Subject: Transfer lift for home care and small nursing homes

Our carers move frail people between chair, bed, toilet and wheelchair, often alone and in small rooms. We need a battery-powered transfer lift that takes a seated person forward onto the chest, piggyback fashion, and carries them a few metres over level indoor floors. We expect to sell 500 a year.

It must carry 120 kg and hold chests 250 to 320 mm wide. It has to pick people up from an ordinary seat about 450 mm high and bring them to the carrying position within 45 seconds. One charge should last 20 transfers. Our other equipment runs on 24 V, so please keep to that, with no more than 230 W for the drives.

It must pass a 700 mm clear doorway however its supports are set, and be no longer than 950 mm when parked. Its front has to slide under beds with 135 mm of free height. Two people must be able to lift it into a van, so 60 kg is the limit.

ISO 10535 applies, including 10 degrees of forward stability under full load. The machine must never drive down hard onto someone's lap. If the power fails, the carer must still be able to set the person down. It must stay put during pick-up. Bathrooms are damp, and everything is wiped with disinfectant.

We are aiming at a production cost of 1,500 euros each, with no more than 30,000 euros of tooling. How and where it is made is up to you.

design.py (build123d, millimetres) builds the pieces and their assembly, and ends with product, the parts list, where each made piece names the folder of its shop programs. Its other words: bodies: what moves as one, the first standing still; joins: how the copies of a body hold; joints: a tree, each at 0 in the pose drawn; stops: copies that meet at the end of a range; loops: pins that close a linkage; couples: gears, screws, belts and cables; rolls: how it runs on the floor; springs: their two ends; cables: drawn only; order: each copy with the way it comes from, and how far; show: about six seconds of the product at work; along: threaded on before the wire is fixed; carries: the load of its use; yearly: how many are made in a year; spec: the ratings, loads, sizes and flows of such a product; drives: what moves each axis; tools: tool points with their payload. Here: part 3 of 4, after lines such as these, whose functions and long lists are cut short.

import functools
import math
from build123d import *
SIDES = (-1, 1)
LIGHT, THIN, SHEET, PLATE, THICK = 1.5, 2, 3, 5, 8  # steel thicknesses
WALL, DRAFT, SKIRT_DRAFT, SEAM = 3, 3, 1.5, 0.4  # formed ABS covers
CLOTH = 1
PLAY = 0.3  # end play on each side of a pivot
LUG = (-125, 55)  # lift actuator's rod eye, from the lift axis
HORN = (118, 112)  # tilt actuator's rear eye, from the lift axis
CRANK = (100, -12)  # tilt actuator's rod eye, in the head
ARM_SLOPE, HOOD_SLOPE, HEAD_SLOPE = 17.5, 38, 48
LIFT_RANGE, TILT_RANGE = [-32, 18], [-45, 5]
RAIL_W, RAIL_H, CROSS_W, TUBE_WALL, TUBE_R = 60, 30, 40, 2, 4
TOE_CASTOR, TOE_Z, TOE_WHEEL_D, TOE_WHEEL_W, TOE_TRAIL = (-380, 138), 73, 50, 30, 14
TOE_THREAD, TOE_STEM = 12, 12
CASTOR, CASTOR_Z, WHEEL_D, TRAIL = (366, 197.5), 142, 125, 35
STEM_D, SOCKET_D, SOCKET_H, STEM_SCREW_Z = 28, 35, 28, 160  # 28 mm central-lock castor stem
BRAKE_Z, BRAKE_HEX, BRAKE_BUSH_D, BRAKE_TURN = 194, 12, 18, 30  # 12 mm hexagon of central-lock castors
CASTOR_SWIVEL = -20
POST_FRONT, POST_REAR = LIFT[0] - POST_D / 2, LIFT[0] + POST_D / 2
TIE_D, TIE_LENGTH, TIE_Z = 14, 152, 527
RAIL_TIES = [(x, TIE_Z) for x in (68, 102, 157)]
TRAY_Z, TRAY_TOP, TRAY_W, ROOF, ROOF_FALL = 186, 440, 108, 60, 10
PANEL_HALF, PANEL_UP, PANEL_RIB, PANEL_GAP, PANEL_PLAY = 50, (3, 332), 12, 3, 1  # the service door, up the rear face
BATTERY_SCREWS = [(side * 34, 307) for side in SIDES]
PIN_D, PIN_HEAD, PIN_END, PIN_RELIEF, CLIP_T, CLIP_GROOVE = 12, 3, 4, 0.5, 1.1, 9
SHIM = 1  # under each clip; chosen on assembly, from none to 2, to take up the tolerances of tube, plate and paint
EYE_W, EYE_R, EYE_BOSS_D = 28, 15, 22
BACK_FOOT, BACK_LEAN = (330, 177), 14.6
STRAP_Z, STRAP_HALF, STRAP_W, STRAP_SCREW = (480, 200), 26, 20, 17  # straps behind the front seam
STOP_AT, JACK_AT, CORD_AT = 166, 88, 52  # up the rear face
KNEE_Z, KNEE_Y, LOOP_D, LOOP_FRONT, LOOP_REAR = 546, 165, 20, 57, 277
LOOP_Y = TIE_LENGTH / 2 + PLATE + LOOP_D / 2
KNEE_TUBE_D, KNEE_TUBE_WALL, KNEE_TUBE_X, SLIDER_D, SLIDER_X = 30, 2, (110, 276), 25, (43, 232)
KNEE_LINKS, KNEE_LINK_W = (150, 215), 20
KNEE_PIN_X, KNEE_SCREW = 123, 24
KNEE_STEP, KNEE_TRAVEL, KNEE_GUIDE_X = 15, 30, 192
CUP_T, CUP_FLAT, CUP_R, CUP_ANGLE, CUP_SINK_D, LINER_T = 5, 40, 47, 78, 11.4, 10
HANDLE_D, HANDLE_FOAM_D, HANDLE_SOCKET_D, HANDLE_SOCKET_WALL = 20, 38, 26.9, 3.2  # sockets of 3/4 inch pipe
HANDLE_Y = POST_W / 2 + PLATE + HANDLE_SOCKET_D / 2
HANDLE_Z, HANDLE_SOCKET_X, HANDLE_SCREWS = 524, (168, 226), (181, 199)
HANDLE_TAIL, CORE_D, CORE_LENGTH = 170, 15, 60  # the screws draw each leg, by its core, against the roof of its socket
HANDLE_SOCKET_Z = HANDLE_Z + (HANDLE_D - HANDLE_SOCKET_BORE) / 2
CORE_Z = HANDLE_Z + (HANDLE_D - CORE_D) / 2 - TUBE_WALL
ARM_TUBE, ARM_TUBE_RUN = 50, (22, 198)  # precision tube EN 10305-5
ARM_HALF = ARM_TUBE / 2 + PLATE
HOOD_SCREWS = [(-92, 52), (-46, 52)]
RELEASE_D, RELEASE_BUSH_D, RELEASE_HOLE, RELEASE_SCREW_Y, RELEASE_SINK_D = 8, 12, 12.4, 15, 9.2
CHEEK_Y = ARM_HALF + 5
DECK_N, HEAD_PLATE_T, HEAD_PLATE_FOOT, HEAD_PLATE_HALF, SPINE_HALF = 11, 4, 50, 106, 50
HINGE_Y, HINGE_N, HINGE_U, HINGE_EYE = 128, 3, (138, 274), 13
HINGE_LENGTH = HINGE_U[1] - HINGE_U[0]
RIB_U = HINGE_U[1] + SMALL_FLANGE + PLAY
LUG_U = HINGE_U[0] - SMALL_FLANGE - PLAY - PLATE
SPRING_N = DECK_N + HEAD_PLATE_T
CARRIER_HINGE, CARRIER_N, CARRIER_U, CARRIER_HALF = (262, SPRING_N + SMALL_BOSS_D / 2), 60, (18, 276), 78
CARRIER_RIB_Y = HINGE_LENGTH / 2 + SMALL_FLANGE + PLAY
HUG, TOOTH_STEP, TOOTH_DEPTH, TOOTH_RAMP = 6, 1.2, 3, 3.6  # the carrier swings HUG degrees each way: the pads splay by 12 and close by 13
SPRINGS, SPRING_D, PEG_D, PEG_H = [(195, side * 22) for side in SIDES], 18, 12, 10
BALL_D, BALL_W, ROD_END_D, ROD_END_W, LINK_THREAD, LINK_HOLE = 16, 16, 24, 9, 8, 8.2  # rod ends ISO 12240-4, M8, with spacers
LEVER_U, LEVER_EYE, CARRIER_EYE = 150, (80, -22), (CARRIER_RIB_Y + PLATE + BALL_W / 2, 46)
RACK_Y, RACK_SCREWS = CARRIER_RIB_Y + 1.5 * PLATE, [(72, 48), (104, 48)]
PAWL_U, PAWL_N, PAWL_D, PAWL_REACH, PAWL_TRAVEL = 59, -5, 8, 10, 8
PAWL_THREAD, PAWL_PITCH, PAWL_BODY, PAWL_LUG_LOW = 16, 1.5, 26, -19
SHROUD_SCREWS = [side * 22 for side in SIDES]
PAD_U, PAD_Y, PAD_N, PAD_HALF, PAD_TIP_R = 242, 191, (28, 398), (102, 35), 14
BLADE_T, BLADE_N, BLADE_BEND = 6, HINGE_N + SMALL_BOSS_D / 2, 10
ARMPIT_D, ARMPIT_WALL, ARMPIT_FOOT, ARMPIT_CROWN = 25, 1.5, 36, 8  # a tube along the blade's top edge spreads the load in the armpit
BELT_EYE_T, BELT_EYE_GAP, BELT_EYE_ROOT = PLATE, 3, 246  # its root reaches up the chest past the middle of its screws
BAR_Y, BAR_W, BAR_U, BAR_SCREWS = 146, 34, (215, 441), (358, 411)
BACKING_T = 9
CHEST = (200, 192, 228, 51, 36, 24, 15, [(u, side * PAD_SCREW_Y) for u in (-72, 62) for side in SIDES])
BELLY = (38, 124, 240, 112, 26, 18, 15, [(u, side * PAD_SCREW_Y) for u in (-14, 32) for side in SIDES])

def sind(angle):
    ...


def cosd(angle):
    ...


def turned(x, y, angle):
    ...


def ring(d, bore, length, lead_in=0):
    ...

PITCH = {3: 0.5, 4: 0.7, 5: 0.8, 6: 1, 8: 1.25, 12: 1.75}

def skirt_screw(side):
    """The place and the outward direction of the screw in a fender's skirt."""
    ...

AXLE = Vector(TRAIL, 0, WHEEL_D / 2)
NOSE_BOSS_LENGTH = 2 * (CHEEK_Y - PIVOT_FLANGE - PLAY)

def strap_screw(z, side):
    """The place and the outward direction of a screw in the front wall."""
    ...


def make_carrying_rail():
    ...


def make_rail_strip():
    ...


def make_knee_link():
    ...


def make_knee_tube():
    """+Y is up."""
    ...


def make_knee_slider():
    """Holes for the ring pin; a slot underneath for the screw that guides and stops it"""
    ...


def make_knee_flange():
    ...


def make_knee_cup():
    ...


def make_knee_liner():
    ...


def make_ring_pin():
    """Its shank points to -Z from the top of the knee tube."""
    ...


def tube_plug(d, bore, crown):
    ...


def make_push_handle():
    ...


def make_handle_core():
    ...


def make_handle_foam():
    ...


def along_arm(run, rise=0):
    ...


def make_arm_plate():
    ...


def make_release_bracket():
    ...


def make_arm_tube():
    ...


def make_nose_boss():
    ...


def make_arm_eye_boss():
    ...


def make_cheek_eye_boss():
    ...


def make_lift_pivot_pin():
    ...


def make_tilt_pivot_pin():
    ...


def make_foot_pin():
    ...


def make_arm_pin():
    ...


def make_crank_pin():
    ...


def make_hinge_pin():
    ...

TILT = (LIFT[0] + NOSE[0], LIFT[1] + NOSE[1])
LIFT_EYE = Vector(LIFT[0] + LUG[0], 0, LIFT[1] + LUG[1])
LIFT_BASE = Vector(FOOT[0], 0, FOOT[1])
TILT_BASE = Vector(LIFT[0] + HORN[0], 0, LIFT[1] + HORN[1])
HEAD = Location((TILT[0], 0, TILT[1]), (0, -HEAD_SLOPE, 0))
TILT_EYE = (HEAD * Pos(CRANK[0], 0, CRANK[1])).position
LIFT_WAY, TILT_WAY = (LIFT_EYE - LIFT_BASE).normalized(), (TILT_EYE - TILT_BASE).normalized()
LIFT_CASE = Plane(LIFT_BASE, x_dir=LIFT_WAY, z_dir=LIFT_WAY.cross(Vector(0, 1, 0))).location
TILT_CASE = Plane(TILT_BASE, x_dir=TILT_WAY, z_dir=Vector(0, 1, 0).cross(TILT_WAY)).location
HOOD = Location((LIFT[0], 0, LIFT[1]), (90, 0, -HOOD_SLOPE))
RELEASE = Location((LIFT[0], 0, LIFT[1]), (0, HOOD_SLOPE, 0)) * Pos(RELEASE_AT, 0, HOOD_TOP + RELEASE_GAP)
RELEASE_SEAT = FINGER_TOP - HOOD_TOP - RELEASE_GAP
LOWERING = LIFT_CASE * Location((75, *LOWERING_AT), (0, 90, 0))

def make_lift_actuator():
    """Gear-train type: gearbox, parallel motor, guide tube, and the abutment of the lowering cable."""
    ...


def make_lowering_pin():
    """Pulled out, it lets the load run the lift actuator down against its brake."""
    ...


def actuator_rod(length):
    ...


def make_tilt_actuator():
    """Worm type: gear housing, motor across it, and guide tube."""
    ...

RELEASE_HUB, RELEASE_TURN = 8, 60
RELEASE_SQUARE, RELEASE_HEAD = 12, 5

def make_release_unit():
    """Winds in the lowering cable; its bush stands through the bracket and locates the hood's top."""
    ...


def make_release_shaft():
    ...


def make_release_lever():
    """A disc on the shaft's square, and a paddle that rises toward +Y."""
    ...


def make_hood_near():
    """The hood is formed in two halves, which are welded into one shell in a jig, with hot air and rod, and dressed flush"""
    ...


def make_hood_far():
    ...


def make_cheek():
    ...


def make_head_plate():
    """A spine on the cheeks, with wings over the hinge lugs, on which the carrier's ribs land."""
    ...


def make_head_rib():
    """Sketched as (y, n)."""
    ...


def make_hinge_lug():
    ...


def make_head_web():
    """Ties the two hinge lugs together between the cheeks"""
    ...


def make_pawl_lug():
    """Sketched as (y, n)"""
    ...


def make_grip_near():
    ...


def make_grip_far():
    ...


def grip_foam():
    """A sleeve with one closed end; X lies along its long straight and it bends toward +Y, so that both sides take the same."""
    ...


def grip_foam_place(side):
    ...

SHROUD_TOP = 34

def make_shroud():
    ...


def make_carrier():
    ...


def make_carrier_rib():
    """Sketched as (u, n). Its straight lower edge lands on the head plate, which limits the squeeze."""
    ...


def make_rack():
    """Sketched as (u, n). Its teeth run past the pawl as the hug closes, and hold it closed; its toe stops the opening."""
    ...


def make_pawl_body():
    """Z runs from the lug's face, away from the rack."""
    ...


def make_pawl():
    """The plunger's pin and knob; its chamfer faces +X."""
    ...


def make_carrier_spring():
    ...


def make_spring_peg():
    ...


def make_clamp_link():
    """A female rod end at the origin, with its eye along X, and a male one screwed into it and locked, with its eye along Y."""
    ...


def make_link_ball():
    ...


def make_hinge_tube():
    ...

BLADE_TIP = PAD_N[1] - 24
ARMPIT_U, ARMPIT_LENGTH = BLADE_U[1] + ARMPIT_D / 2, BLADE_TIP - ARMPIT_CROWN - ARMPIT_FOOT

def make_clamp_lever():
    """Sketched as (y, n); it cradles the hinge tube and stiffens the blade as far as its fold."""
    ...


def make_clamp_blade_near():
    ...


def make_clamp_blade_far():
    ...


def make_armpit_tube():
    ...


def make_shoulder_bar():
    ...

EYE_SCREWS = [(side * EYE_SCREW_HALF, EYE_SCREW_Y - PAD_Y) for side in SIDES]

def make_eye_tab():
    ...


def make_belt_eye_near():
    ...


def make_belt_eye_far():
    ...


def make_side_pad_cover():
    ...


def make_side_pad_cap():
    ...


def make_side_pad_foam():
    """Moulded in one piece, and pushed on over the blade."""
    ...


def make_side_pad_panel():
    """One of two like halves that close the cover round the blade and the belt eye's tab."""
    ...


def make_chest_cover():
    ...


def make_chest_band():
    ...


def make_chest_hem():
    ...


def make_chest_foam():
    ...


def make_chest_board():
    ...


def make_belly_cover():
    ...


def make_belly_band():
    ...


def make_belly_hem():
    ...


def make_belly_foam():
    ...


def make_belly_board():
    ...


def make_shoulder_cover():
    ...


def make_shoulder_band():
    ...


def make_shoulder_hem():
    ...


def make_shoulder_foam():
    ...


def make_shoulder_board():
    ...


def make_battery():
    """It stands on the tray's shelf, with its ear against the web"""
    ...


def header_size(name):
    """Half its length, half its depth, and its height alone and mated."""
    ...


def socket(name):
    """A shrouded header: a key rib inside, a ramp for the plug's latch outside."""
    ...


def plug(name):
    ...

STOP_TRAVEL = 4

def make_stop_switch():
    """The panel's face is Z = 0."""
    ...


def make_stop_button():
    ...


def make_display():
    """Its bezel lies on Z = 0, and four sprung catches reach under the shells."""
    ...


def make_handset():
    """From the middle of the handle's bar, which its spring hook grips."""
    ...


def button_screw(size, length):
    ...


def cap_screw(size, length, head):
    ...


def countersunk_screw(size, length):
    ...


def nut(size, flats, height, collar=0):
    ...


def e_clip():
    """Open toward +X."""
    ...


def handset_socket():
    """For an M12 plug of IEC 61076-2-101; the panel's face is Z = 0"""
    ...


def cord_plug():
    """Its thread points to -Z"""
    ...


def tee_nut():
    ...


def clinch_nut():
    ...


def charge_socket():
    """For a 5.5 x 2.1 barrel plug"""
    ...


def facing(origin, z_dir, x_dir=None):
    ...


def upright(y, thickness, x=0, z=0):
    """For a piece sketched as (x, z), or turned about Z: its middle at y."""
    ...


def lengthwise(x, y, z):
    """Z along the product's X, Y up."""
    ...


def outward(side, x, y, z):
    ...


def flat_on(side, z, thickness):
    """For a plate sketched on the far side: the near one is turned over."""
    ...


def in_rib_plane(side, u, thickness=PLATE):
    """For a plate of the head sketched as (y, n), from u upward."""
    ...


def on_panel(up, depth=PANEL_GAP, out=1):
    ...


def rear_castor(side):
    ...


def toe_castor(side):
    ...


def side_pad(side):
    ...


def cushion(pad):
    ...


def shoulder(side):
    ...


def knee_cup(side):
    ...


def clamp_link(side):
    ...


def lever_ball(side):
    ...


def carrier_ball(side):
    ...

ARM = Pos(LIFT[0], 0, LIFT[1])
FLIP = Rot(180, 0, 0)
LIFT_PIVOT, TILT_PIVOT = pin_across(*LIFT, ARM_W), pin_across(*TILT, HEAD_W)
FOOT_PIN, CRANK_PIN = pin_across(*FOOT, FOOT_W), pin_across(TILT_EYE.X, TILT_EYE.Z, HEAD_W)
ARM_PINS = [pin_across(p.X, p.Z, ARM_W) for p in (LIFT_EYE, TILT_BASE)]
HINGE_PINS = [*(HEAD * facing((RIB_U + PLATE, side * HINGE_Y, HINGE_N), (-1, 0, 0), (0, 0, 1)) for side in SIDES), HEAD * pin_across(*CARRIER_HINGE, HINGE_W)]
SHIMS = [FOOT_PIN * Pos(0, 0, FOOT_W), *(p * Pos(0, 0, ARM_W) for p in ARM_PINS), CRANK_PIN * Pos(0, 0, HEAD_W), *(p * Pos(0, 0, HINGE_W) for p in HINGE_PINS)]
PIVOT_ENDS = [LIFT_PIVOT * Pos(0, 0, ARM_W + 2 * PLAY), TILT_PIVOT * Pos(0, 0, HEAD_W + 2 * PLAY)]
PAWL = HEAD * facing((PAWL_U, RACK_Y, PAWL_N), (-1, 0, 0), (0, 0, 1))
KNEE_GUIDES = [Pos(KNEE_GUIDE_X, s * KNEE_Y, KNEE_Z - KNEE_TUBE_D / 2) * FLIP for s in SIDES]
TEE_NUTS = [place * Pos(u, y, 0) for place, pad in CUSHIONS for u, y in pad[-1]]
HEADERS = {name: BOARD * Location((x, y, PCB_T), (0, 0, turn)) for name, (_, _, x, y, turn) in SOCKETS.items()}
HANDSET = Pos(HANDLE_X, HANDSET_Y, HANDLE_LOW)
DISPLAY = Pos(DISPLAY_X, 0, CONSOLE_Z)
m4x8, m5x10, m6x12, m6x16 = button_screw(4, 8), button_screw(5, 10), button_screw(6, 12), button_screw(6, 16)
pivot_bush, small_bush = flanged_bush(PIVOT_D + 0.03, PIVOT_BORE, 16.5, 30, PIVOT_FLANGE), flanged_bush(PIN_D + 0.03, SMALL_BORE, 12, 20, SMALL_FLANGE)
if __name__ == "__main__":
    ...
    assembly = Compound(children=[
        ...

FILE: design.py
        HEADERS["stop"] * socket("stop"),  # Stop header-1
        HEADERS["stop"] * plug("stop"),  # Stop plug-1
        *[HEADERS[name] * socket(name) for name in ("lift", "tilt")],  # Actuator header
        *[HEADERS[name] * plug(name) for name in ("lift", "tilt")],  # Actuator plug
        HEADERS["handset"] * socket("handset"),  # Handset header-1
        HEADERS["handset"] * plug("handset"),  # Handset plug-1
        HEADERS["charge"] * socket("charge"),  # Charge header-1
        HEADERS["charge"] * plug("charge"),  # Charge plug-1
        HEADERS["display"] * socket("display"),  # Display header-1
        HEADERS["display"] * plug("display"),  # Display plug-1
        Pos(POST_REAR + THIN, 0, TRAY_Z + THIN) * make_battery(),  # Battery-1
        *[lengthwise(POST_REAR, y, z) * FLIP * clinch_nut() for y, z in BATTERY_SCREWS],  # Clinch nut
        *[lengthwise(POST_REAR + THIN + 3, y, z) * m4x8 for y, z in BATTERY_SCREWS],  # Battery screw
        on_panel(STOP_AT) * make_stop_switch(),  # Stop switch-1
        on_panel(STOP_AT) * make_stop_button(),  # Stop button-1
        on_panel(STOP_AT, PANEL_GAP + LIGHT, -1) * nut(22, 27, 5),  # Stop nut-1
        on_panel(JACK_AT) * charge_socket(),  # Charge socket-1
        on_panel(JACK_AT, PANEL_GAP + LIGHT, -1) * nut(8, 13, 4),  # Socket nut-1
        on_panel(CORD_AT) * handset_socket(),  # Handset socket-1
        on_panel(CORD_AT, PANEL_GAP - 4) * cord_plug(),  # Cord plug-1
        on_panel(CORD_AT, PANEL_GAP + LIGHT, -1) * nut(16, 24, 8),  # Handset nut-1
        DISPLAY * make_display(),  # Display-1
        HANDSET * make_handset(),  # Handset-1

        Pos(0, 0, 0) * make_carrying_rail(),  # Carrying rail-1
        *[upright(s * (TIE_LENGTH + PLATE) / 2, PLATE) * make_rail_strip() for s in SIDES],  # Rail strip
        *[outward(s, x, LOOP_Y + LOOP_D / 2, KNEE_Z) * make_knee_link() for s in SIDES for x in KNEE_LINKS],  # Knee link
        *[lengthwise(KNEE_TUBE_X[0], s * KNEE_Y, KNEE_Z) * make_knee_tube() for s in SIDES],  # Knee tube
        *[lengthwise(LOOP_FRONT, s * LOOP_Y, KNEE_Z) * FLIP * tube_plug(LOOP_D, LOOP_D - 2 * TUBE_WALL, 3) for s in SIDES],  # Rail plug
        *[lengthwise(KNEE_TUBE_X[1], s * KNEE_Y, KNEE_Z) * tube_plug(KNEE_TUBE_D, KNEE_TUBE_D - 2 * KNEE_TUBE_WALL, 8) for s in SIDES],  # Knee tube plug
        *[outward(s, x, TIE_LENGTH / 2 + PLATE, z) * m6x16 for s in SIDES for x, z in RAIL_TIES],  # Rail screw
        *[lengthwise(SLIDER_X[0], s * KNEE_Y, KNEE_Z) * make_knee_slider() for s in SIDES],  # Knee slider
        *[lengthwise(SLIDER_X[0] - PLATE, s * KNEE_Y, KNEE_Z) * make_knee_flange() for s in SIDES],  # Knee flange
        *[knee_cup(s) * make_knee_cup() for s in SIDES],  # Knee cup
        *[knee_cup(s) * Pos(0, 0, CUP_T) * make_knee_liner() for s in SIDES],  # Knee liner
        *[knee_cup(s) * Pos(0, k * KNEE_SCREW, CUP_T - 0.1) * countersunk_screw(5, 16) for s in SIDES for k in SIDES],  # Knee screw
        *[lengthwise(SLIDER_X[0], s * KNEE_Y, KNEE_Z + k * KNEE_SCREW) * nut(5, 8, 4.7, 1.3) for s in SIDES for k in SIDES],  # Knee nut
        *[place * nut(5, 8, 4.7) for place in KNEE_GUIDES],  # Knee guide nut
        *[place * Pos(0, 0, 4.7) * m5x10 for place in KNEE_GUIDES],  # Knee guide screw
        *[Location((KNEE_PIN_X, s * KNEE_Y, KNEE_Z + KNEE_TUBE_D / 2), (0, 0, 90 + 90 * s)) * make_ring_pin() for s in SIDES],  # Ring pin
        Pos(0, 0, 0) * make_push_handle(),  # Push handle-1
        Pos(0, 0, 0) * make_handle_foam(),  # Handle foam-1
        *[lengthwise(HANDLE_TAIL, s * HANDLE_Y, CORE_Z) * make_handle_core() for s in SIDES],  # Handle core
        *[Pos(x, s * HANDLE_Y, HANDLE_SOCKET_Z + HANDLE_SOCKET_D / 2) * m6x16 for s in SIDES for x in HANDLE_SCREWS],  # Handle screw

        *[ARM * upright(s * (ARM_TUBE + PLATE) / 2, PLATE) * make_arm_plate() for s in SIDES],  # Arm plate
        ARM * Location((along_arm(ARM_TUBE_RUN[0])[0], 0, along_arm(ARM_TUBE_RUN[0])[1]), (0, 90 + ARM_SLOPE, 0)) * make_arm_tube(),  # Arm tube-1
        upright(0, NOSE_BOSS_LENGTH, *TILT) * make_nose_boss(),  # Nose boss-1
        *[ARM * outward(s, x, EYE_W / 2 + PLAY, z) * make_arm_eye_boss() for s in SIDES for x, z in (LUG, HORN)],  # Arm eye boss
        LIFT_PIVOT * make_lift_pivot_pin(),  # Lift pivot pin-1
        TILT_PIVOT * make_tilt_pivot_pin(),  # Tilt pivot pin-1
        *[place * ring(24, 8.4, 2) for place in PIVOT_ENDS],  # Pivot washer
        *[place * Pos(0, 0, 2) * button_screw(8, 16) for place in PIVOT_ENDS],  # Pivot screw
        FOOT_PIN * make_foot_pin(),  # Foot pin-1
        *[place * make_arm_pin() for place in ARM_PINS],  # Arm pin
        CRANK_PIN * make_crank_pin(),  # Crank pin-1
        *[place * make_hinge_pin() for place in HINGE_PINS],  # Hinge pin
        *[place * ring(18, PIN_D + 0.1, SHIM) for place in SHIMS],  # Pin shim
        *[place * Pos(0, 0, SHIM + PLAY) * e_clip() for place in SHIMS],  # Pin clip
        LIFT_CASE * make_lift_actuator(),  # Lift actuator-1
        LIFT_CASE * Pos((LIFT_EYE - LIFT_BASE).length, 0, 0) * actuator_rod(335),  # Lift rod-1
        LOWERING * make_lowering_pin(),  # Lowering pin-1
        TILT_CASE * make_tilt_actuator(),  # Tilt actuator-1
        TILT_CASE * Pos((TILT_EYE - TILT_BASE).length, 0, 0) * actuator_rod(192),  # Tilt rod-1
        RELEASE * Pos(0, 0, RELEASE_SEAT) * make_release_bracket(),  # Release bracket-1
        RELEASE * make_release_unit(),  # Release unit-1
        RELEASE * make_release_shaft(),  # Release shaft-1
        *[RELEASE * Pos(0, s * RELEASE_SCREW_Y, RELEASE_SEAT + SHEET - 0.1) * countersunk_screw(4, 10) for s in SIDES],  # Release screw
        RELEASE * make_release_lever(),  # Release lever-1
        RELEASE * Pos(0, 0, RELEASE_HUB) * ring(12, 4.3, 1),  # Lever washer-1
        RELEASE * Pos(0, 0, RELEASE_HUB + 1) * button_screw(4, 10),  # Lever screw-1
        HOOD * make_hood_near(),  # Hood near-1
        HOOD * make_hood_far(),  # Hood far-1
        *[HOOD * facing((u, w, -s * (ARM_HALF + WALL)), (0, 0, -s)) * m4x8 for s in SIDES for u, w in HOOD_SCREWS],  # Hood screw

        *[HEAD * upright(s * (CHEEK_Y + PLATE / 2), PLATE) * make_cheek() for s in SIDES],  # Cheek
        *[HEAD * outward(s, CRANK[0], EYE_W / 2 + PLAY, CRANK[1]) * make_cheek_eye_boss() for s in SIDES],  # Cheek eye boss
        HEAD * Pos(0, 0, DECK_N) * make_head_plate(),  # Head plate-1
        in_rib_plane(1, RIB_U) * make_head_rib(),  # Head rib-1
        *[in_rib_plane(s, LUG_U) * make_hinge_lug() for s in SIDES],  # Hinge lug
        in_rib_plane(1, LUG_U) * make_head_web(),  # Head web-1
        in_rib_plane(1, PAWL_U - THICK) * make_pawl_lug(),  # Pawl lug-1
        PAWL * make_pawl_body(),  # Pawl body-1
        PAWL * make_pawl(),  # Pawl-1
        PAWL * Pos(0, 0, THICK) * nut(PAWL_THREAD, 24, 8),  # Pawl nut-1
        HEAD * make_grip_near(),  # Grip near-1
        HEAD * make_grip_far(),  # Grip far-1
        *[grip_foam_place(s) * grip_foam() for s in SIDES],  # Grip foam
        HEAD * facing((RIB_U + PLATE + WALL, 0, SHROUD_TOP), (-1, 0, 0), (0, 0, -1)) * make_shroud(),  # Shroud-1
        *[HEAD * facing((RIB_U + PLATE + WALL, y, 0), (1, 0, 0)) * m4x8 for y in SHROUD_SCREWS],  # Shroud screw
        HEAD * Pos(0, 0, CARRIER_N) * make_carrier(),  # Carrier-1
        *[HEAD * upright(s * (CARRIER_RIB_Y + PLATE / 2), PLATE) * make_carrier_rib() for s in SIDES],  # Carrier rib
        HEAD * upright(RACK_Y, PLATE) * make_rack(),  # Rack-1
        *[HEAD * outward(1, u, RACK_Y + PLATE / 2, n) * m6x12 for u, n in RACK_SCREWS],  # Rack screw
        *[HEAD * Pos(u, y, n) * make_spring_peg() for n in (SPRING_N, CARRIER_N - PEG_H) for u, y in SPRINGS],  # Spring peg
        *[HEAD * Pos(u, y, SPRING_N) * make_carrier_spring() for u, y in SPRINGS],  # Carrier spring
        *[clamp_link(s) * make_clamp_link() for s in SIDES],  # Clamp link
        *[place(s) * make_link_ball() for s in SIDES for place in (lever_ball, carrier_ball)],  # Link ball
        *[lever_ball(s) * Pos(0, 0, BALL_W / 2) * cap_screw(LINK_THREAD, 25, 13) for s in SIDES],  # Link bolt
        *[carrier_ball(s) * Pos(0, 0, BALL_W / 2) * cap_screw(LINK_THREAD, 35, 13) for s in SIDES],  # Link screw
        *[carrier_ball(s) * Pos(0, 0, -BALL_W / 2 - PLATE) * FLIP * nut(LINK_THREAD, 13, 6.8, 2.4) for s in SIDES],  # Link nut
        *[HEAD * lengthwise(HINGE_U[0], s * HINGE_Y, HINGE_N) * make_hinge_tube() for s in SIDES],  # Hinge tube
        HEAD * upright(0, HINGE_LENGTH, *CARRIER_HINGE) * make_hinge_tube(),  # Hinge tube-3
        *[HEAD * facing((u, s * HINGE_Y, HINGE_N), (k, 0, 0)) * small_bush for s in SIDES for u, k in zip(HINGE_U, SIDES)],  # Hinge bush
        *[HEAD * outward(s, CARRIER_HINGE[0], HINGE_LENGTH / 2, CARRIER_HINGE[1]) * small_bush for s in SIDES],  # Hinge bush
        *[in_rib_plane(s, LEVER_U, THICK) * make_clamp_lever() for s in SIDES],  # Clamp lever
        HEAD * Location((0, -HINGE_Y, BLADE_N), (0, 0, -90)) * make_clamp_blade_near(),  # Clamp blade near-1
        HEAD * Location((0, HINGE_Y, BLADE_N), (0, 0, 90)) * make_clamp_blade_far(),  # Clamp blade far-1
        *[HEAD * Pos(ARMPIT_U, s * PAD_Y, ARMPIT_FOOT) * make_armpit_tube() for s in SIDES],  # Armpit tube
        *[HEAD * Pos(ARMPIT_U, s * PAD_Y, BLADE_TIP - ARMPIT_CROWN) * tube_plug(ARMPIT_D, ARMPIT_D - 2 * ARMPIT_WALL, ARMPIT_CROWN) for s in SIDES],  # Armpit plug
        *[HEAD * Pos(0, s * BAR_Y, BLADE_N + BLADE_T) * make_shoulder_bar() for s in SIDES],  # Shoulder bar
        *[side_pad(s) * flat_on(s, PAD_N[0] - CLOTH, PLATE) * make_eye_tab() for s in SIDES],  # Eye tab
        HEAD * Location((PAD_U, -PAD_Y, PAD_N[0] - CLOTH - BELT_EYE_T), (0, 0, -90)) * make_belt_eye_near(),  # Belt eye near-1
        HEAD * Location((PAD_U, PAD_Y, PAD_N[0] - CLOTH - BELT_EYE_T), (0, 0, 90)) * make_belt_eye_far(),  # Belt eye far-1
        *[side_pad(s) * Pos(x, s * y, PAD_N[0] - CLOTH - BELT_EYE_T) * FLIP * m5x10 for s in SIDES for x, y in EYE_SCREWS],  # Belt eye screw
        *[side_pad(s) * make_side_pad_foam() for s in SIDES],  # Side pad foam
        *[side_pad(s) * make_side_pad_cover() for s in SIDES],  # Side pad cover

        *[side_pad(s) * make_side_pad_cap() for s in SIDES],  # Side pad cap
        *[side_pad(s) * flat_on(k * s, PAD_N[0] - CLOTH, CLOTH) * make_side_pad_panel() for s in SIDES for k in (1, -1)],  # Side pad panel
        cushion(CHEST) * make_chest_board(),  # Chest board-1
        cushion(CHEST) * make_chest_foam(),  # Chest foam-1
        cushion(CHEST) * make_chest_cover(),  # Chest cover-1
        cushion(CHEST) * make_chest_band(),  # Chest band-1
        cushion(CHEST) * make_chest_hem(),  # Chest hem-1
        cushion(BELLY) * make_belly_board(),  # Belly board-1
        cushion(BELLY) * make_belly_foam(),  # Belly foam-1
        cushion(BELLY) * make_belly_cover(),  # Belly cover-1
        cushion(BELLY) * make_belly_band(),  # Belly band-1
        cushion(BELLY) * make_belly_hem(),  # Belly hem-1
        *[shoulder(s) * make_shoulder_board() for s in SIDES],  # Shoulder board
        *[shoulder(s) * make_shoulder_foam() for s in SIDES],  # Shoulder foam
        *[shoulder(s) * make_shoulder_cover() for s in SIDES],  # Shoulder cover
        *[shoulder(s) * make_shoulder_band() for s in SIDES],  # Shoulder band
        *[shoulder(s) * make_shoulder_hem() for s in SIDES],  # Shoulder hem
        *[place * Pos(0, 0, BACKING_T) * tee_nut() for place in TEE_NUTS],  # Tee nut
        *[place * Pos(0, 0, -PLATE) * FLIP * m6x12 for place in TEE_NUTS[:8]],  # Cushion screw
        *[place * Pos(0, 0, -THICK) * FLIP * m6x16 for place in TEE_NUTS[8:]],  # Pad screw
    ])


# ---------------------------------------------------------------- product
STEEL, STRONG = "mild steel S235", "structural steel S355"
WHITE, BLACK, ZINC = "#f2f2ee paint", "#141416 paint", "zinc steel"
COVER, UPHOLSTERY = "#f4f4f0 plastic", "#9a9da3 fabric"
X, Y, Z = [1, 0, 0], [0, 1, 0], [0, 0, 1]
CHEST_UP, CHEST_OUT = [cosd(HEAD_SLOPE), 0, sind(HEAD_SLOPE)], [-sind(HEAD_SLOPE), 0, cosd(HEAD_SLOPE)]
HOOD_UP, HOOD_BACK = [sind(HOOD_SLOPE), 0, cosd(HOOD_SLOPE)], [cosd(HOOD_SLOPE), 0, -sind(HOOD_SLOPE)]
BACK_OUT = [cosd(BACK_LEAN), 0, sind(BACK_LEAN)]
HANDS = [(1, -1, "near"), (2, 1, "far")]  # copy number, side, word


def made(material, finish, *names):
    return {name: {"folder": name.lower().replace(" ", "_"), "material": material, "finish": finish} for name in names}


def unit(bought, **parts):
    """The parts of one bought unit: name = (finish, grams)."""
    return {name.replace("_", " "): {"bought": bought, "finish": finish, "grams": grams} for name, (finish, grams) in parts.items()}


def standard(bought, *names, **words):
    return {name: {"bought": bought, **words} for name in names}


def thread(male, d, pitch, start, end):
    return [{"male": male, "d": d, "pitch": pitch, "from": list(start), "to": list(end)}]


def copies(name, *numbers):
    return [f"{name}-{n}" for n in numbers]


def ones(*names):
    return [f"{name}-1" for name in names]


def pair(name, k):
    """The two copies on side k."""
    return copies(name, 2 * k - 1, 2 * k)


def every(name, count):
    return copies(name, *range(1, count + 1))


def side_copies(k, *names):
    return [f"{name}-{k}" for name in names]


def joined(how, first, *others):
    return [[first, other, how] for other in others]


def back(way):
    return [-v for v in way]


def put(what, way=None, travel=40):
    step = {"put": [what] if isinstance(what, str) else what}
    return {**step, "from": list(way), "travel": travel} if way else step


def group(name, *steps):
    return {"group": name, "steps": list(steps)}


def spot(place, x=0, y=0, z=0):
    return list((place * Pos(x, y, z)).position)


def joint(name, kind, on, moves, at, axis, span=None, **words):
    return {"name": name, "type": kind, "on": on, "moves": moves, "at": list(at), "axis": list(axis), **({"range": span} if span else {}), **words}


pieces = {
    **made(STRONG, WHITE, "Base rail", "Cross tube", "Mast seat", "Foot plate", "Toe plate", "Riser",
           "Mast flange", "Post", "Gusset", "Top plate", "Lift boss", "Rail strip", "Push handle"),
    **made(STEEL, WHITE, "Castor plate", "Castor socket", "Cover post", "Tie bar", "Handle socket", "Tray", "Shell stay", "Seam strap",
           "Panel tab", "Rear panel", "Carrying rail", "Knee link", "Knee tube", "Handle core"),
    **made(STRONG, BLACK, "Arm plate", "Arm tube", "Nose boss", "Arm eye boss", "Release bracket", "Cheek", "Cheek eye boss", "Head plate", "Head rib", "Head web",
           "Hinge lug", "Pawl lug", "Carrier", "Carrier rib", "Spring peg", "Hinge tube", "Clamp lever", "Shoulder bar",
           "Grip near", "Grip far", "Clamp blade near", "Clamp blade far", "Armpit tube"),
    **made("wear steel 450 HB", "blackened steel", "Rack"),
    **made(STEEL, BLACK, "Knee slider", "Knee flange", "Eye tab"),
    **made(STEEL, "#2a1a18 paint", "Belt eye near", "Belt eye far"),
    **made(STRONG, "#9c1220 paint", "Pedal"),
    **made("steel C45", "blackened steel", "Lift pivot pin", "Tilt pivot pin", "Foot pin", "Arm pin", "Crank pin", "Hinge pin"),
    **made("steel C45", ZINC, "Brake shaft"),
    **made("acetal (POM)", COVER, "Brake bush"),
    **made("spring steel", "blackened steel", "Carrier spring"),
    **made("ABS V0", COVER, "Column shell near", "Column shell far", "Hood near", "Hood far"),
    **made("ABS", COVER, "Base cover", "Shroud", "Knee cup"),
    **made("PA12", "#ff6a13 plastic", "Release lever"),
    **made("rubber", "#2b2e36 rubber", "Tread"),
    **made("foam", "#77787c foam", "Knee liner", "Side pad foam", "Chest foam", "Belly foam", "Shoulder foam"),
    **made("fabric", UPHOLSTERY, "Side pad cover", "Side pad cap", "Side pad panel",
           *(f"{pad} {part}" for pad in ("Chest", "Belly", "Shoulder") for part in ("cover", "band", "hem"))),
    **made("plywood", BLACK, "Chest board", "Belly board", "Shoulder board"),
    **made("FR4", "green", "Controller"),
    **unit("medical linear actuator 24 V 150 W, 8 kN, push only (splined), 115 stroke, 6 mm/s, self-locking, potentiometer, limit switches and braked manual lowering",
           Lift_actuator=("black plastic", 1900), Lift_rod=("black paint", 550), Lowering_pin=(ZINC, 5)),
    **unit("medical linear actuator 24 V 80 W, 4 kN push and pull, 90 stroke, 5 mm/s, self-locking, potentiometer and limit switches",
           Tilt_actuator=("black plastic", 1350), Tilt_rod=("black paint", 330)),
    **unit("rotary release for a Bowden cable, spring return, 8 stroke", Release_unit=("black plastic", 45), Release_shaft=(ZINC, 16)),
    **unit("indexing plunger M16 x 1.5 with a chamfered, hardened and guided pin 8", Pawl_body=("blackened steel", 35), Pawl=("black plastic", 30)),
    **unit("ball link M8: two rod ends ISO 12240-4, locked together", Clamp_link=("blackened steel", 62), Link_ball=("blackened steel", 11)),
    **unit("twin-wheel central-lock castor 125 mm, 100 kg, stem 28, hexagon 12",
           Castor_stem=(ZINC, 300), Castor_cam=(ZINC, 20), Castor_body=(COVER, 240), Castor_hubs=("#e6dfd0 plastic", 300), Castor_tyre=("#26252b rubber", 80)),
    **unit("heavy-duty swivel castor 50 mm, 150 kg, stem M12",
           Toe_castor_stem=(ZINC, 60), Toe_castor_fork=("blackened steel", 130), Toe_castor_wheel=("black rubber", 80)),
    **unit("latching emergency stop switch 22 mm, normally closed, 24 V 20 A", Stop_switch=("#f2b705 plastic", 35), Stop_button=("#d8202c plastic", 12)),
    **unit("lithium-ion battery pack 24 V 5 Ah, 20 A, with protection board and thermistor", Battery=("#23262b plastic", 950)),
    **unit("battery gauge LCD 24 V 0.1 W, snap-in", Display=("#4d5a66 plastic", 30)),
    **unit("wired handset, six hold-to-run buttons, with hook", Handset=("#efead6 plastic", 110)),
    **unit("ball-lock ring pin 6 x 30", Ring_pin=("stainless steel", 12)),
    **standard("ribbed tube plug 20", "Rail plug", finish=COVER, material="TPE", grams=2),
    **standard("ribbed domed tube plug 30", "Knee tube plug", finish=COVER, material="TPE", grams=5),
    **standard("ribbed domed tube plug 25", "Armpit plug", finish="black plastic", material="TPE", grams=4),
    **standard("snap-in blanking plug 12", "Ridge plug", finish=COVER, material="PA6", grams=0.4),
    **standard("NBR foam grip tube 20 x 38", "Handle foam", finish="#5d5f64 foam", material="foam", grams=60),
    **standard("NBR foam grip 18 x 27, one end closed", "Grip foam", finish="#66666a foam", material="foam", grams=12),
    **standard("PTFE-lined flanged bush ISO 3547 20 x 23 x 16.5", "Pivot bush", finish="bronze", grams=17),
    **standard("PTFE-lined flanged bush ISO 3547 12 x 14 x 12", "Hinge bush", finish="bronze", grams=5),
    **standard("ribbed tube plug 60 x 40", "Post cap", finish="black plastic", material="TPE", grams=10),
    **standard("push-in cable clip for 6 mm cable", "Cable clip", finish="black plastic", material="PA6", grams=1),
    **standard("shim DIN 988 12 x 18 x 1", "Pin shim", finish="blackened steel", grams=1),
    **standard("pronged tee nut M6 x 8", "Tee nut", finish=ZINC, grams=4, threads=thread(False, 6, 1, (0, 0, 1.2), (0, 0, -8))),
    **standard("panel nut M22 x 1.5", "Stop nut", finish="black plastic", grams=3, threads=thread(False, 22, 1.5, (0, 0, 0), (0, 0, 5))),
    **standard("large washer ISO 7093 M4", "Lever washer", finish=ZINC, grams=1),
    **standard("large washer ISO 7093 M6", "Brake washer", finish=ZINC, grams=3),
    **standard("large washer ISO 7093 M8", "Pivot washer", finish="blackened steel", grams=6),
    **standard("ISO7045 M3x6", "Board screw"),
    **standard("ISO7380 M4x8", "Battery screw"),
    **standard("ISO7380 M4x10", "Lever screw"),
    **standard("ISO7380 M4x8", "Hood screw", "Shroud screw", "Panel screw", "Strap screw", finish=WHITE),
    **standard("polyamide button head screw M6 x 16", "Shell screw", finish=COVER, material="PA6", grams=1, threads=thread(True, 6, 1, (0, 0, 0), (0, 0, -16))),
    **standard("ISO7380 M5x10", "Cover screw", "Knee guide screw"),
    **standard("ISO7380 M5x10", "Belt eye screw", finish=ZINC),
    **standard("ISO7380 M6x12", "Stem screw", "Rack screw"),
    **standard("ISO7380 M6x12", "Brake screw", "Cushion screw", finish=ZINC),
    **standard("ISO7380 M6x16", "Rail screw", "Handle screw"),
    **standard("ISO7380 M6x16", "Pad screw", finish=ZINC),
    **standard("ISO7380 M8x16", "Pivot screw"),
    **standard("ISO4762 M8x16", "Mast bolt"),
    **standard("ISO4762 M8x25", "Link bolt", finish="blackened steel"),
    **standard("ISO4762 M8x35", "Link screw", finish="blackened steel"),
    **standard("ISO10642 M4x10", "Release screw"),
    **standard("ISO10642 M5x16", "Knee screw"),
    **standard("ISO4032 M5", "Knee guide nut", finish=WHITE),
    **standard("ISO4032 M6", "Stay nut", finish=WHITE),
    **standard("ISO7040 M5", "Knee nut"),
    **standard("ISO7040 M8", "Link nut", finish="blackened steel"),
    **standard("ISO4035 M8x1", "Socket nut"),
    **standard("ISO4035 M16x1.5", "Handset nut", "Pawl nut"),
    **standard("DIN6799 9", "Pin clip"),
    **standard("STANDOFF M3x8", "Standoff"),
    **standard("CLINCH M4", "Clinch nut"),
    **standard("JACK 5.5x2.1", "Charge socket"),
    **standard("M12 panel socket 5-way 4 A with leads, connector", "Handset socket", finish="stainless steel", grams=18,
               threads=thread(True, 16, 1.5, (0, 0, 0), (0, 0, -14)) + thread(False, 12, 1, (0, 0, 4), (0, 0, -5))),
    **standard("M12 keyed plug 5-way 4 A, connector", "Cord plug", finish="#d9d6cf plastic", grams=15, threads=thread(True, 12, 1, (0, 0, 0), (0, 0, -8))),
}
for word, series, grams in (("Battery", "Mini-Fit Jr 4-way 13 A", 2.4), ("Stop", "Mini-Fit Jr 2-way 13 A", 1.3), ("Actuator", "Mini-Fit Jr 6-way 13 A", 3.4),
                            ("Handset", "JST XH 5-way 3 A", 0.6), ("Charge", "JST XH 2-way 3 A", 0.3), ("Display", "JST XH 3-way 3 A", 0.4)):
    pieces |= {**standard(f"{series} header, connector", f"{word} header", finish="#e9e4d4 plastic", grams=grams),
               **standard(f"{series} keyed plug, connector", f"{word} plug", finish="#e9e4d4 plastic", grams=grams)}
pieces["Castor stem"]["threads"] = thread(False, 6, 1, (STEM_D / 2, 0, STEM_SCREW_Z), (1, 0, STEM_SCREW_Z))
pieces["Toe castor stem"]["threads"] = thread(True, TOE_THREAD, PITCH[TOE_THREAD], (0, 0, TOE_Z), (0, 0, TOE_Z + TOE_STEM))
pieces["Pawl body"]["threads"] = thread(True, PAWL_THREAD, PAWL_PITCH, (0, 0, PAWL_BODY), (0, 0, 0))
pieces["Release unit"]["threads"] = [t for s in SIDES for t in thread(False, 4, 0.7, (0, s * RELEASE_SCREW_Y, RELEASE_SEAT), (0, s * RELEASE_SCREW_Y, RELEASE_SEAT - 10))]
pieces["Release shaft"]["threads"] = thread(False, 4, 0.7, (0, 0, RELEASE_HEAD), (0, 0, RELEASE_HEAD - 10))
pieces["Stop switch"]["threads"] = thread(True, 22, 1.5, (0, 0, 0), (0, 0, -14))

COVER_PARTS = ("board", "foam", "cover", "band", "hem")
bodies = {
    "frame": every("Base rail", 2),
    "arm": [*every("Arm plate", 2), *every("Arm eye boss", 4), *copies("Pivot bush", 3, 4), *every("Arm pin", 2), *copies("Pin shim", 2, 3), *copies("Pin clip", 2, 3),
            *every("Hood screw", 4), *every("Release screw", 2),
            *ones("Arm tube", "Nose boss", "Lift pivot pin", "Pivot washer", "Pivot screw", "Hood near", "Hood far", "Release bracket", "Release unit")],
    "head": [*(c for name in ("Cheek", "Cheek eye boss", "Hinge lug", "Grip foam", "Shroud screw", "Hinge pin", "Spring peg", "Carrier spring") for c in every(name, 2)),
             "Hinge tube-3", *copies("Hinge bush", 5, 6), *copies("Pin shim", 4, 5, 6), *copies("Pin clip", 4, 5, 6), "Pivot washer-2", "Pivot screw-2",
             *ones("Head plate", "Head rib", "Head web", "Pawl lug", "Pawl body", "Pawl nut", "Grip near", "Grip far", "Shroud", "Tilt pivot pin", "Crank pin")],
    "carrier": [*(c for name in ("Carrier rib", "Rack screw", "Link screw", "Link nut") for c in every(name, 2)), *copies("Link ball", 2, 4), *copies("Spring peg", 3, 4),
                "Hinge pin-3", "Pin shim-7", "Pin clip-7", *every("Tee nut", 8), *every("Cushion screw", 8),
                *ones("Carrier", "Rack", *(f"{pad} {part}" for pad in ("Chest", "Belly") for part in COVER_PARTS))],
    "pawl": ["Pawl-1"],
    "lift case": ["Lift actuator-1"], "lift rod": ["Lift rod-1"], "lowering pin": ["Lowering pin-1"], "tilt case": ["Tilt actuator-1"], "tilt rod": ["Tilt rod-1"],
    "release": ones("Release shaft", "Release lever", "Lever washer", "Lever screw"),
    "stop button": ["Stop button-1"],
}
joints = [
    joint("lift", "hinge", "frame", "arm", spot(ARM), Y, LIFT_RANGE),
    joint("tilt", "hinge", "arm", "head", spot(HEAD), Y, TILT_RANGE),
    joint("lift swing", "hinge", "frame", "lift case", LIFT_BASE, Y),
    joint("lift stroke", "slide", "lift case", "lift rod", LIFT_EYE, LIFT_WAY),
    joint("tilt swing", "hinge", "arm", "tilt case", TILT_BASE, Y),
    joint("tilt stroke", "slide", "tilt case", "tilt rod", TILT_EYE, TILT_WAY),
    # The hug closes under the person's weight and the ratchet keeps it closed; it opens when the carer pulls the pawl's knob
    joint("hug", "hinge", "head", "carrier", spot(HEAD, CARRIER_HINGE[0], 0, CARRIER_HINGE[1]), back(Y), [-HUG, HUG],
          after={"pawl": PAWL_TRAVEL}, holds_by=ones("Pawl", "Rack")),
    # Inside their bought units springs return the pawl and the release shaft, and a latch holds the stop button until it is twisted
    joint("pawl", "slide", "head", "pawl", spot(PAWL), back(CHEST_UP), [0, PAWL_TRAVEL], holds_by=ones("Pawl", "Pawl body")),
    joint("release", "hinge", "arm", "release", spot(RELEASE), back(HOOD_UP), [0, RELEASE_TURN], holds_by=ones("Release shaft", "Release unit")),
    joint("lowering", "slide", "lift case", "lowering pin", spot(LOWERING), LIFT_WAY),
    joint("stop", "slide", "frame", "stop button", spot(on_panel(STOP_AT)), back(BACK_OUT), [0, STOP_TRAVEL], holds_by=ones("Stop button", "Stop switch")),
]
loops = [{"between": ["lift rod", "arm"], "at": list(LIFT_EYE), "axis": Y}, {"between": ["tilt rod", "head"], "at": list(TILT_EYE), "axis": Y}]
stops = [
    {"joint": "hug", "at": -HUG, "between": ones("Rack", "Pawl lug")}, {"joint": "hug", "at": HUG, "between": ones("Carrier rib", "Head plate")},
    *({"joint": "pawl", "at": at, "between": ones("Pawl", "Pawl body")} for at in (0, PAWL_TRAVEL)),
    *({"joint": "release", "at": at, "between": ones("Release shaft", "Release unit")} for at in (0, RELEASE_TURN)),
    *({"joint": "stop", "at": at, "between": ones("Stop button", "Stop switch")} for at in (0, STOP_TRAVEL)),
]
HEADER_COPIES, PLUG_COPIES = ([*ones(*(f"{word} {half}" for word in ("Battery", "Stop", "Handset", "Charge", "Display"))), *every(f"Actuator {half}", 2)]
                              for half in ("header", "plug"))
# Steel is welded with MIG fillets; the handle's cores are plug-welded at their ends
# Steel screws and plain nuts have a locking patch (DIN 267-28)
joins = [
    *joined("weld", "Mast seat-1", *every("Cross tube", 2)), *joined("weld", "Cross tube-1", *every("Cover post", 2)),
    *joined("weld", "Post-1", "Mast flange-1", "Lift boss-1", "Tray-1", *every("Gusset", 2), *every("Top plate", 2), *copies("Tie bar", 4, 5)),
    *joined("weld", "Mast flange-1", *every("Gusset", 2)), ["Panel tab-1", "Tray-1", "weld"], *joined("weld", "Panel tab-2", *every("Top plate", 2)),
    *joined("snap", "Base cover-1", *every("Ridge plug", 2)), ["Hood near-1", "Hood far-1", "weld"], *joined("weld", "Release bracket-1", *every("Arm plate", 2)),
    *joined("press", "Tray-1", *every("Standoff", 4), *every("Clinch nut", 2)),
    *joined("press", "Lift boss-1", *copies("Pivot bush", 1, 2)), *joined("press", "Nose boss-1", *copies("Pivot bush", 3, 4)),
    *joined("solder", "Controller-1", *HEADER_COPIES), *([a, b, "snap"] for a, b in zip(PLUG_COPIES, HEADER_COPIES)),
    *joined("snap", "Display-1", "Column shell near-1", "Column shell far-1"),
    *joined("weld", "Push handle-1", *every("Handle core", 2)), ["Handle foam-1", "Push handle-1", "press"], ["Handset-1", "Handle foam-1", "clamp"],
    *joined("snap", "Post-1", *every("Cable clip", 2)), ["Post cap-1", "Post-1", "press"],
    *joined("weld", "Head plate-1", "Head rib-1", "Head web-1", "Pawl lug-1", "Hinge tube-3", *copies("Spring peg", 1, 2)), ["Pawl lug-1", "Cheek-2", "weld"],
    *joined("press", "Hinge tube-3", *copies("Hinge bush", 5, 6)), *joined("weld", "Carrier-1", *every("Carrier rib", 2), *copies("Spring peg", 3, 4)),
]
for pad, k, nuts in [("Chest", 1, (1, 2, 3, 4)), ("Belly", 1, (5, 6, 7, 8)), ("Shoulder", 1, (9, 10)), ("Shoulder", 2, (11, 12))]:
    board, foam, cover, boxing, hem = (f"{pad} {part}-{k}" for part in COVER_PARTS)
    # The hem is stapled as well as glued, and the tee nuts hold by their prongs
    joins += [*joined("glue", board, foam, hem), *joined("sew", boxing, cover, hem), *joined("press", board, *copies("Tee nut", *nuts))]

for k, s, hand in HANDS:
    blade, eye, grip = ones(f"Clamp blade {hand}", f"Belt eye {hand}", f"Grip {hand}")
    bodies |= {
        f"clamp {hand}": [blade, eye, f"Link ball-{2 * k - 1}",
                          *side_copies(k, "Hinge tube", "Clamp lever", "Shoulder bar", "Eye tab", "Link bolt", "Armpit tube", "Armpit plug",
                                       "Side pad foam", "Side pad cover", "Side pad cap", *(f"Shoulder {part}" for part in COVER_PARTS)),
                          *(c for name in ("Hinge bush", "Belt eye screw", "Side pad panel") for c in pair(name, k)),
                          *pair("Tee nut", 4 + k), *pair("Pad screw", k)],
        f"link {hand}": [f"Clamp link-{k}"],
        f"knee {hand}": [*side_copies(k, "Knee slider", "Knee flange", "Knee cup", "Knee liner"), *pair("Knee screw", k), *pair("Knee nut", k)],
        f"ring pin {hand}": [f"Ring pin-{k}"],
        f"pedal {hand}": [*side_copies(k, "Brake shaft", "Brake bush", "Pedal", "Castor cam"), *pair("Brake washer", k), *pair("Brake screw", k)],
        f"castor {hand}": [f"Castor body-{k}"], f"wheel {hand}": [f"Castor hubs-{k}", *pair("Castor tyre", k)],
        f"toe fork {hand}": [f"Toe castor fork-{k}"], f"toe wheel {hand}": [f"Toe castor wheel-{k}"],
    }
    joints += [
        joint(f"clamp {hand}", "hinge", "head", f"clamp {hand}", spot(HEAD, LEVER_U, s * HINGE_Y, HINGE_N), CHEST_UP),
        joint(f"link {hand}", "ball", f"clamp {hand}", f"link {hand}", spot(lever_ball(s)), Vector(spot(carrier_ball(s))) - Vector(spot(lever_ball(s)))),
        joint(f"ring pin {hand}", "slide", "frame", f"ring pin {hand}", (KNEE_PIN_X, s * KNEE_Y, KNEE_Z), Z, [0, 40], comes_out=True),
        joint(f"knee {hand}", "slide", "frame", f"knee {hand}", (KNEE_PIN_X, s * KNEE_Y, KNEE_Z), X, [-KNEE_TRAVEL, KNEE_TRAVEL], after={f"ring pin {hand}": 40},
              holds_by=side_copies(k, "Ring pin", "Knee slider")),
        # The cam locks wheel and swivel inside the bought castor
        joint(f"brake {hand}", "hinge", "frame", f"pedal {hand}", (CASTOR[0], s * CASTOR[1], BRAKE_Z), Y,
              [0, BRAKE_TURN], holds_by=side_copies(k, "Castor cam", "Castor stem")),
        joint(f"castor {hand}", "hinge", "frame", f"castor {hand}", spot(rear_castor(s), z=120), Z),
        joint(f"wheel {hand}", "hinge", f"castor {hand}", f"wheel {hand}", spot(rear_castor(s), *AXLE), (*turned(0, 1, CASTOR_SWIVEL), 0)),
        joint(f"toe fork {hand}", "hinge", "frame", f"toe fork {hand}", spot(toe_castor(s), z=TOE_Z - 10), Z),
        joint(f"toe wheel {hand}", "hinge", f"toe fork {hand}", f"toe wheel {hand}", spot(toe_castor(s), TOE_TRAIL, 0, TOE_WHEEL_D / 2), Y),
    ]
    loops += [{"between": [f"link {hand}", "carrier"], "type": "ball", "at": spot(carrier_ball(s)), "axis": Y}]
    stops += [*({"joint": f"knee {hand}", "at": at, "between": side_copies(k, "Knee guide screw", "Knee slider")} for at in (-KNEE_TRAVEL, KNEE_TRAVEL)),
              *({"joint": f"brake {hand}", "at": at, "between": side_copies(k, "Castor cam", "Castor stem")} for at in (0, BRAKE_TURN))]
    joins += [
        *joined("weld", f"Base rail-{k}", *every("Cross tube", 2), *pair("Riser", k), *side_copies(k, "Toe plate", "Foot plate")),
        *joined("weld", f"Castor plate-{k}", *pair("Riser", k), f"Castor socket-{k}"), [f"Castor socket-{k}", f"Riser-{2 * k}", "weld"],
        [f"Tread-{k}", "Base cover-1", "glue"],
        *joined("weld", f"Top plate-{k}", *every("Tie bar", 3), f"Handle socket-{k}"), *joined("weld", f"Shell stay-{k}", "Tie bar-1", f"Stay nut-{k}"),
        *joined("weld", "Carrying rail-1", f"Rail strip-{k}", *pair("Knee link", k)),
        *joined("weld", f"Knee tube-{k}", *pair("Knee link", k), f"Knee guide nut-{k}"),
        [f"Rail plug-{k}", "Carrying rail-1", "press"], [f"Knee tube plug-{k}", f"Knee tube-{k}", "press"],
        [f"Knee slider-{k}", f"Knee flange-{k}", "weld"], [f"Knee liner-{k}", f"Knee cup-{k}", "glue"],
        *joined("weld", f"Arm plate-{k}", "Arm tube-1", "Nose boss-1", *pair("Arm eye boss", k)),
        *joined("weld", f"Cheek-{k}", "Head plate-1", "Head rib-1", "Head web-1", grip, *side_copies(k, "Cheek eye boss", "Hinge lug")),
        [f"Hinge lug-{k}", "Head plate-1", "weld"],
        [f"Grip foam-{k}", grip, "press"],
        *joined("weld", blade, *side_copies(k, "Hinge tube", "Clamp lever", "Shoulder bar", "Eye tab", "Armpit tube")), [f"Clamp lever-{k}", f"Hinge tube-{k}", "weld"],
        *joined("press", f"Hinge tube-{k}", *pair("Hinge bush", k)), [f"Armpit plug-{k}", f"Armpit tube-{k}", "press"], [blade, f"Side pad foam-{k}", "glue"],
        *joined("sew", f"Side pad cover-{k}", f"Side pad cap-{k}", *pair("Side pad panel", k)),
    ]


def out(side):
    return [0, side, 0]


def cushion_steps(name, k, nuts):
    return [put(f"{name} board-{k}"), put(copies("Tee nut", *nuts), CHEST_OUT, 20), put(f"{name} foam-{k}", CHEST_OUT, 20),
            group(f"{name} cover {k}", put(f"{name} band-{k}"), put(f"{name} cover-{k}", CHEST_OUT, 20)), put(f"@{name} cover {k}", CHEST_OUT, 130),
            put(f"{name} hem-{k}", back(CHEST_OUT), 10)]


def pin_steps(pin, clip, way, travel, clip_way):
    return [put(pin, way, travel), put(f"Pin shim-{clip}", back(way), 8), put(f"Pin clip-{clip}", clip_way, 20)]


def pivot_steps(pin, k):
    return [put(pin, back(Y), 100), put(f"Pivot washer-{k}", Y, 20), put(f"Pivot screw-{k}", Y, 30)]


def clamp_group(k, s, hand):
    return group(f"clamp {hand}",
                 put(f"Clamp blade {hand}-1"), put(f"Hinge tube-{k}", back(CHEST_OUT)), put(f"Clamp lever-{k}", back(CHEST_OUT)),
                 put(f"Shoulder bar-{k}", CHEST_UP, 130), put(f"Eye tab-{k}", out(s)), put(f"Armpit tube-{k}", CHEST_UP), put(f"Armpit plug-{k}", CHEST_OUT, 25),
                 put(f"Hinge bush-{2 * k - 1}", back(CHEST_UP), 20), put(f"Hinge bush-{2 * k}", CHEST_UP, 20), put(f"Side pad foam-{k}", CHEST_OUT, 380),
                 group(f"side cover {hand}", put(f"Side pad cover-{k}"), put(f"Side pad cap-{k}", CHEST_OUT, 20)), put(f"@side cover {hand}", CHEST_OUT, 400),
                 put(f"Side pad panel-{2 * k - 1}", out(-s), 100), put(f"Side pad panel-{2 * k}", out(s), 50),
                 put(f"Belt eye {hand}-1", back(CHEST_OUT), 80), put(pair("Belt eye screw", k), back(CHEST_OUT), 20),
                 group(f"shoulder pad {hand}", *cushion_steps("Shoulder", k, (7 + 2 * k, 8 + 2 * k))), put(f"@shoulder pad {hand}", CHEST_UP, 130),
                 put(pair("Pad screw", k), back(CHEST_OUT), 20))


def each_side(steps):
    return [step for k, s, hand in HANDS for step in steps(k, s, hand)]


order = [
    put(every("Base rail", 2)), put(every("Cross tube", 2), Z), put(every("Toe plate", 2), back(X), 50),
    put(every("Riser", 4), Z, 60), put(every("Castor plate", 2), back(Z), 50),
    put(every("Castor socket", 2), Z, 80), put([*every("Foot plate", 2), *every("Cover post", 2), "Mast seat-1"], Z),
    *each_side(lambda k, s, hand: [
        put([*side_copies(k, "Castor stem", "Castor cam", "Castor body", "Castor hubs"), *pair("Castor tyre", k)], back(Z), 90), put(f"Stem screw-{k}", X, 30),
        put(side_copies(k, "Toe castor stem", "Toe castor fork", "Toe castor wheel"), back(Z)),
        put(f"Brake bush-{k}", out(-s), 30), put(f"Brake shaft-{k}", out(-s), 135),
        put(f"Brake washer-{2 * k - 1}", out(s), 20), put(f"Brake screw-{2 * k - 1}", out(s), 20)]),
    put("Base cover-1", Z, 170), put([*every("Tread", 2), *copies("Cover screw", 1, 2)], Z),
    *each_side(lambda k, s, hand: [put(f"Cover screw-{2 + k}", skirt_screw(s)[1], 20), put(f"Ridge plug-{k}", out(s), 15), put(f"Pedal-{k}", out(-s), 20),
                                   put(f"Brake washer-{2 * k}", out(-s), 20), put(f"Brake screw-{2 * k}", out(-s), 20)]),
    group("mast",
          put("Post-1"), put("Mast flange-1", back(Z)), put("Lift boss-1", Y, 60),
          *each_side(lambda k, s, hand: [put(side_copies(k, "Gusset", "Top plate"), out(s))]), put(every("Tie bar", 5), Y, 130),
          *each_side(lambda k, s, hand: [put(side_copies(k, "Handle socket", "Shell stay"), out(s)), put(f"Stay nut-{k}", out(s), 15)]),
          put("Tray-1", X), put(every("Panel tab", 2), BACK_OUT),
          *each_side(lambda k, s, hand: [put(f"Pivot bush-{k}", out(s), 25)]), put([*every("Standoff", 4), *every("Clinch nut", 2)], back(X), 20)),
    put("@mast", Z, 140), put([*every("Mast bolt", 4), "Post cap-1"], Z, 25), *each_side(lambda k, s, hand: [put(f"Cable clip-{k}", out(s), 15)]),
    group("board", put("Controller-1"), put(HEADER_COPIES, X, 20)), put("@board", X, 20), put(every("Board screw", 4), X, 15),
    put("Battery-1", Y, 120), put(every("Battery screw", 2), X, 15),
    put(ones("Lift actuator", "Lift rod", "Lowering pin"), Z, 560), *pin_steps("Foot pin-1", 1, back(Y), 70, back(Z)),
    group("arm",
          put("Arm plate-1"), put(copies("Arm eye boss", 1, 2), Y), put("Arm tube-1", Y),
          group("far arm side", put("Arm plate-2"), put(copies("Arm eye boss", 3, 4), back(Y))), put("@far arm side", Y), put("Nose boss-1", Y, 80),
          put("Release bracket-1", HOOD_UP, 20), *each_side(lambda k, s, hand: [put(f"Pivot bush-{2 + k}", out(s), 25)]),
          {"put": ones("Release unit", "Release shaft"), "path": [[-20 * v for v in HOOD_UP], [90 * v for v in HOOD_BACK]]}, put(every("Release screw", 2), HOOD_UP, 15),
          put(ones("Tilt actuator", "Tilt rod"), TILT_WAY, 90), *pin_steps("Arm pin-2", 3, back(Y), 80, back(Z)),
          group("hood", put("Hood near-1"), put("Hood far-1", Y)), {"put": ["@hood"], "path": [[12 * v for v in HOOD_UP], [330 * v for v in HOOD_BACK]]},
          *each_side(lambda k, s, hand: [put(pair("Hood screw", k), out(s), 15)]),
          put("Release lever-1", HOOD_UP, 20), put("Lever washer-1", HOOD_UP, 10), put("Lever screw-1", HOOD_UP, 12)),
    put("@arm", Z, 120), *pivot_steps("Lift pivot pin-1", 1), *pin_steps("Arm pin-1", 2, back(Y), 80, back(Z)),
    put(["Battery plug-1", *every("Actuator plug", 2)], X, 20),
    group("near shell", put("Column shell near-1"), put(every("Seam strap", 2), X, 20),
          *(put(f"Strap screw-{n}", strap_screw(z, -1)[1], 15) for n, z in enumerate(STRAP_Z, 1))),
    put("@near shell", back(Y), 200), put("Column shell far-1", Y, 200),
    *(put(f"Strap screw-{n}", strap_screw(z, 1)[1], 15) for n, z in enumerate(STRAP_Z, 3)),
    *each_side(lambda k, s, hand: [put(copies("Shell screw", 3 * k - 2, 3 * k - 1, 3 * k), out(s), 20)]),
    group("rail",
          put("Carrying rail-1"), put(every("Rail strip", 2), Z), put(every("Knee link", 4), Z), *each_side(lambda k, s, hand: [put(f"Knee tube-{k}", out(s))]),
          put(every("Knee guide nut", 2), back(Z), 15), put(every("Rail plug", 2), back(X), 20), put(every("Knee tube plug", 2), X, 20)),
    put("@rail", X, 260), *each_side(lambda k, s, hand: [put(copies("Rail screw", 3 * k - 2, 3 * k - 1, 3 * k), out(s), 25)]),
    group("handle", put("Push handle-1"), put(every("Handle core", 2), back(X), 70), {"put": ["Handle foam-1"], "along": "Push handle-1"}), put("@handle", X, 140),
    put(every("Handle screw", 4), Z, 50), put("Display-1", Z, 25),
    # The display's plug and those of the door's own leads go on through the open doorway
    group("door",
          put("Rear panel-1"), put(ones("Stop switch", "Stop button"), BACK_OUT, 50), put(ones("Charge socket", "Handset socket"), BACK_OUT, 25),
          put("Stop nut-1", back(BACK_OUT), 40), put(ones("Socket nut", "Handset nut"), back(BACK_OUT), 15)),
    put(ones("Display plug", "Stop plug", "Charge plug", "Handset plug"), X, 20), put("@door", BACK_OUT, 60), put(every("Panel screw", 4), BACK_OUT, 15),
    group("head",
          put("Head plate-1"), put(["Hinge tube-3", *copies("Spring peg", 1, 2)], CHEST_OUT),
          *each_side(lambda k, s, hand: [group(f"cheek {hand}", put(f"Cheek-{k}"), put(f"Cheek eye boss-{k}", out(-s))), put(f"@cheek {hand}", back(CHEST_OUT)),
                                         put(f"Hinge lug-{k}", back(CHEST_OUT), 70), put(f"Grip {hand}-1", out(s), 120)]),
          put(ones("Head web", "Pawl lug"), back(CHEST_OUT), 70), put("Head rib-1", CHEST_UP, 20),
          *each_side(lambda k, s, hand: [put(f"Hinge bush-{4 + k}", out(s), 20), {"put": [f"Grip foam-{k}"], "along": f"Grip {hand}-1"}]),
          put(every("Carrier spring", 2), CHEST_OUT, 35),
          group("carrier",
                put("Carrier-1"), put([*every("Carrier rib", 2), *copies("Spring peg", 3, 4)], back(CHEST_OUT), 20),
                group("chest pad", *cushion_steps("Chest", 1, (1, 2, 3, 4))), put("@chest pad", CHEST_OUT),
                group("belly pad", *cushion_steps("Belly", 1, (5, 6, 7, 8))), put("@belly pad", CHEST_OUT),
                put(every("Cushion screw", 8), back(CHEST_OUT), 20),
                *each_side(lambda k, s, hand: [put([f"Clamp link-{k}", *pair("Link ball", k)], out(s), 30),
                                               put(f"Link screw-{k}", out(s), 40), put(f"Link nut-{k}", out(-s), 20)])),
          put("@carrier", CHEST_OUT, 120), *pin_steps("Hinge pin-3", 7, back(Y), 165, back(CHEST_OUT)), put("Rack-1", Y), put(every("Rack screw", 2), Y, 20),
          *each_side(lambda k, s, hand: [clamp_group(k, s, hand), put(f"@clamp {hand}", out(s), 110),
                                         *pin_steps(f"Hinge pin-{k}", 4 + k, CHEST_UP, 165, back(CHEST_OUT)), put(f"Link bolt-{k}", CHEST_UP, 30)]),
          put("Shroud-1", CHEST_UP, 60), put(every("Shroud screw", 2), CHEST_UP, 15)),
    put("@head", CHEST_OUT, 140), *pivot_steps("Tilt pivot pin-1", 2), *pin_steps("Crank pin-1", 4, back(Y), 100, back(Z)),
    group("plunger", put(ones("Pawl body", "Pawl")), put("Pawl nut-1", CHEST_UP, 30)), put("@plunger", back(CHEST_UP), 30),
    *each_side(lambda k, s, hand: [
        group(f"knee {hand}", put(f"Knee slider-{k}"), put(f"Knee flange-{k}", back(X)), put(f"Knee cup-{k}", back(X)),
              put(pair("Knee screw", k), back(X), 25), put(pair("Knee nut", k), X, 15), put(f"Knee liner-{k}", back(X), 90)),
        put(f"@knee {hand}", back(X), 190), put(f"Knee guide screw-{k}", back(Z), 15), put(f"Ring pin-{k}", Z, 45)]),
    put("Handset-1", Z, 40), put("Cord plug-1", BACK_OUT, 20),
]


def cable(d, finish, *points):
    """Points are (x, y, z) on the frame, which the cable passes smoothly, or whole entries [body, point, direction]."""
    spots = [Vector(p[1] if isinstance(p[0], str) else p) for p in points]
    ways = [((b - a).normalized() + (c - b).normalized()).normalized() for a, b, c in zip(spots, spots[1:], spots[2:])]
    through = [p if isinstance(p[0], str) else ["frame", list(p), list(way)] for p, way in zip(points, [None, *ways, None])]
    return {"d": d, "finish": finish, "through": through}


def port(place, at, way, body="frame"):
    """A cable's place and direction in a piece's own axes."""
    start = (place * Pos(*at)).position
    return [body, list(start), list((place * Pos(*at) * Pos(*way)).position - start)]


def into(name, x=0, y=0):
    return port(HEADERS[name], (x, y, header_size(name)[3]), (0, 0, -1))
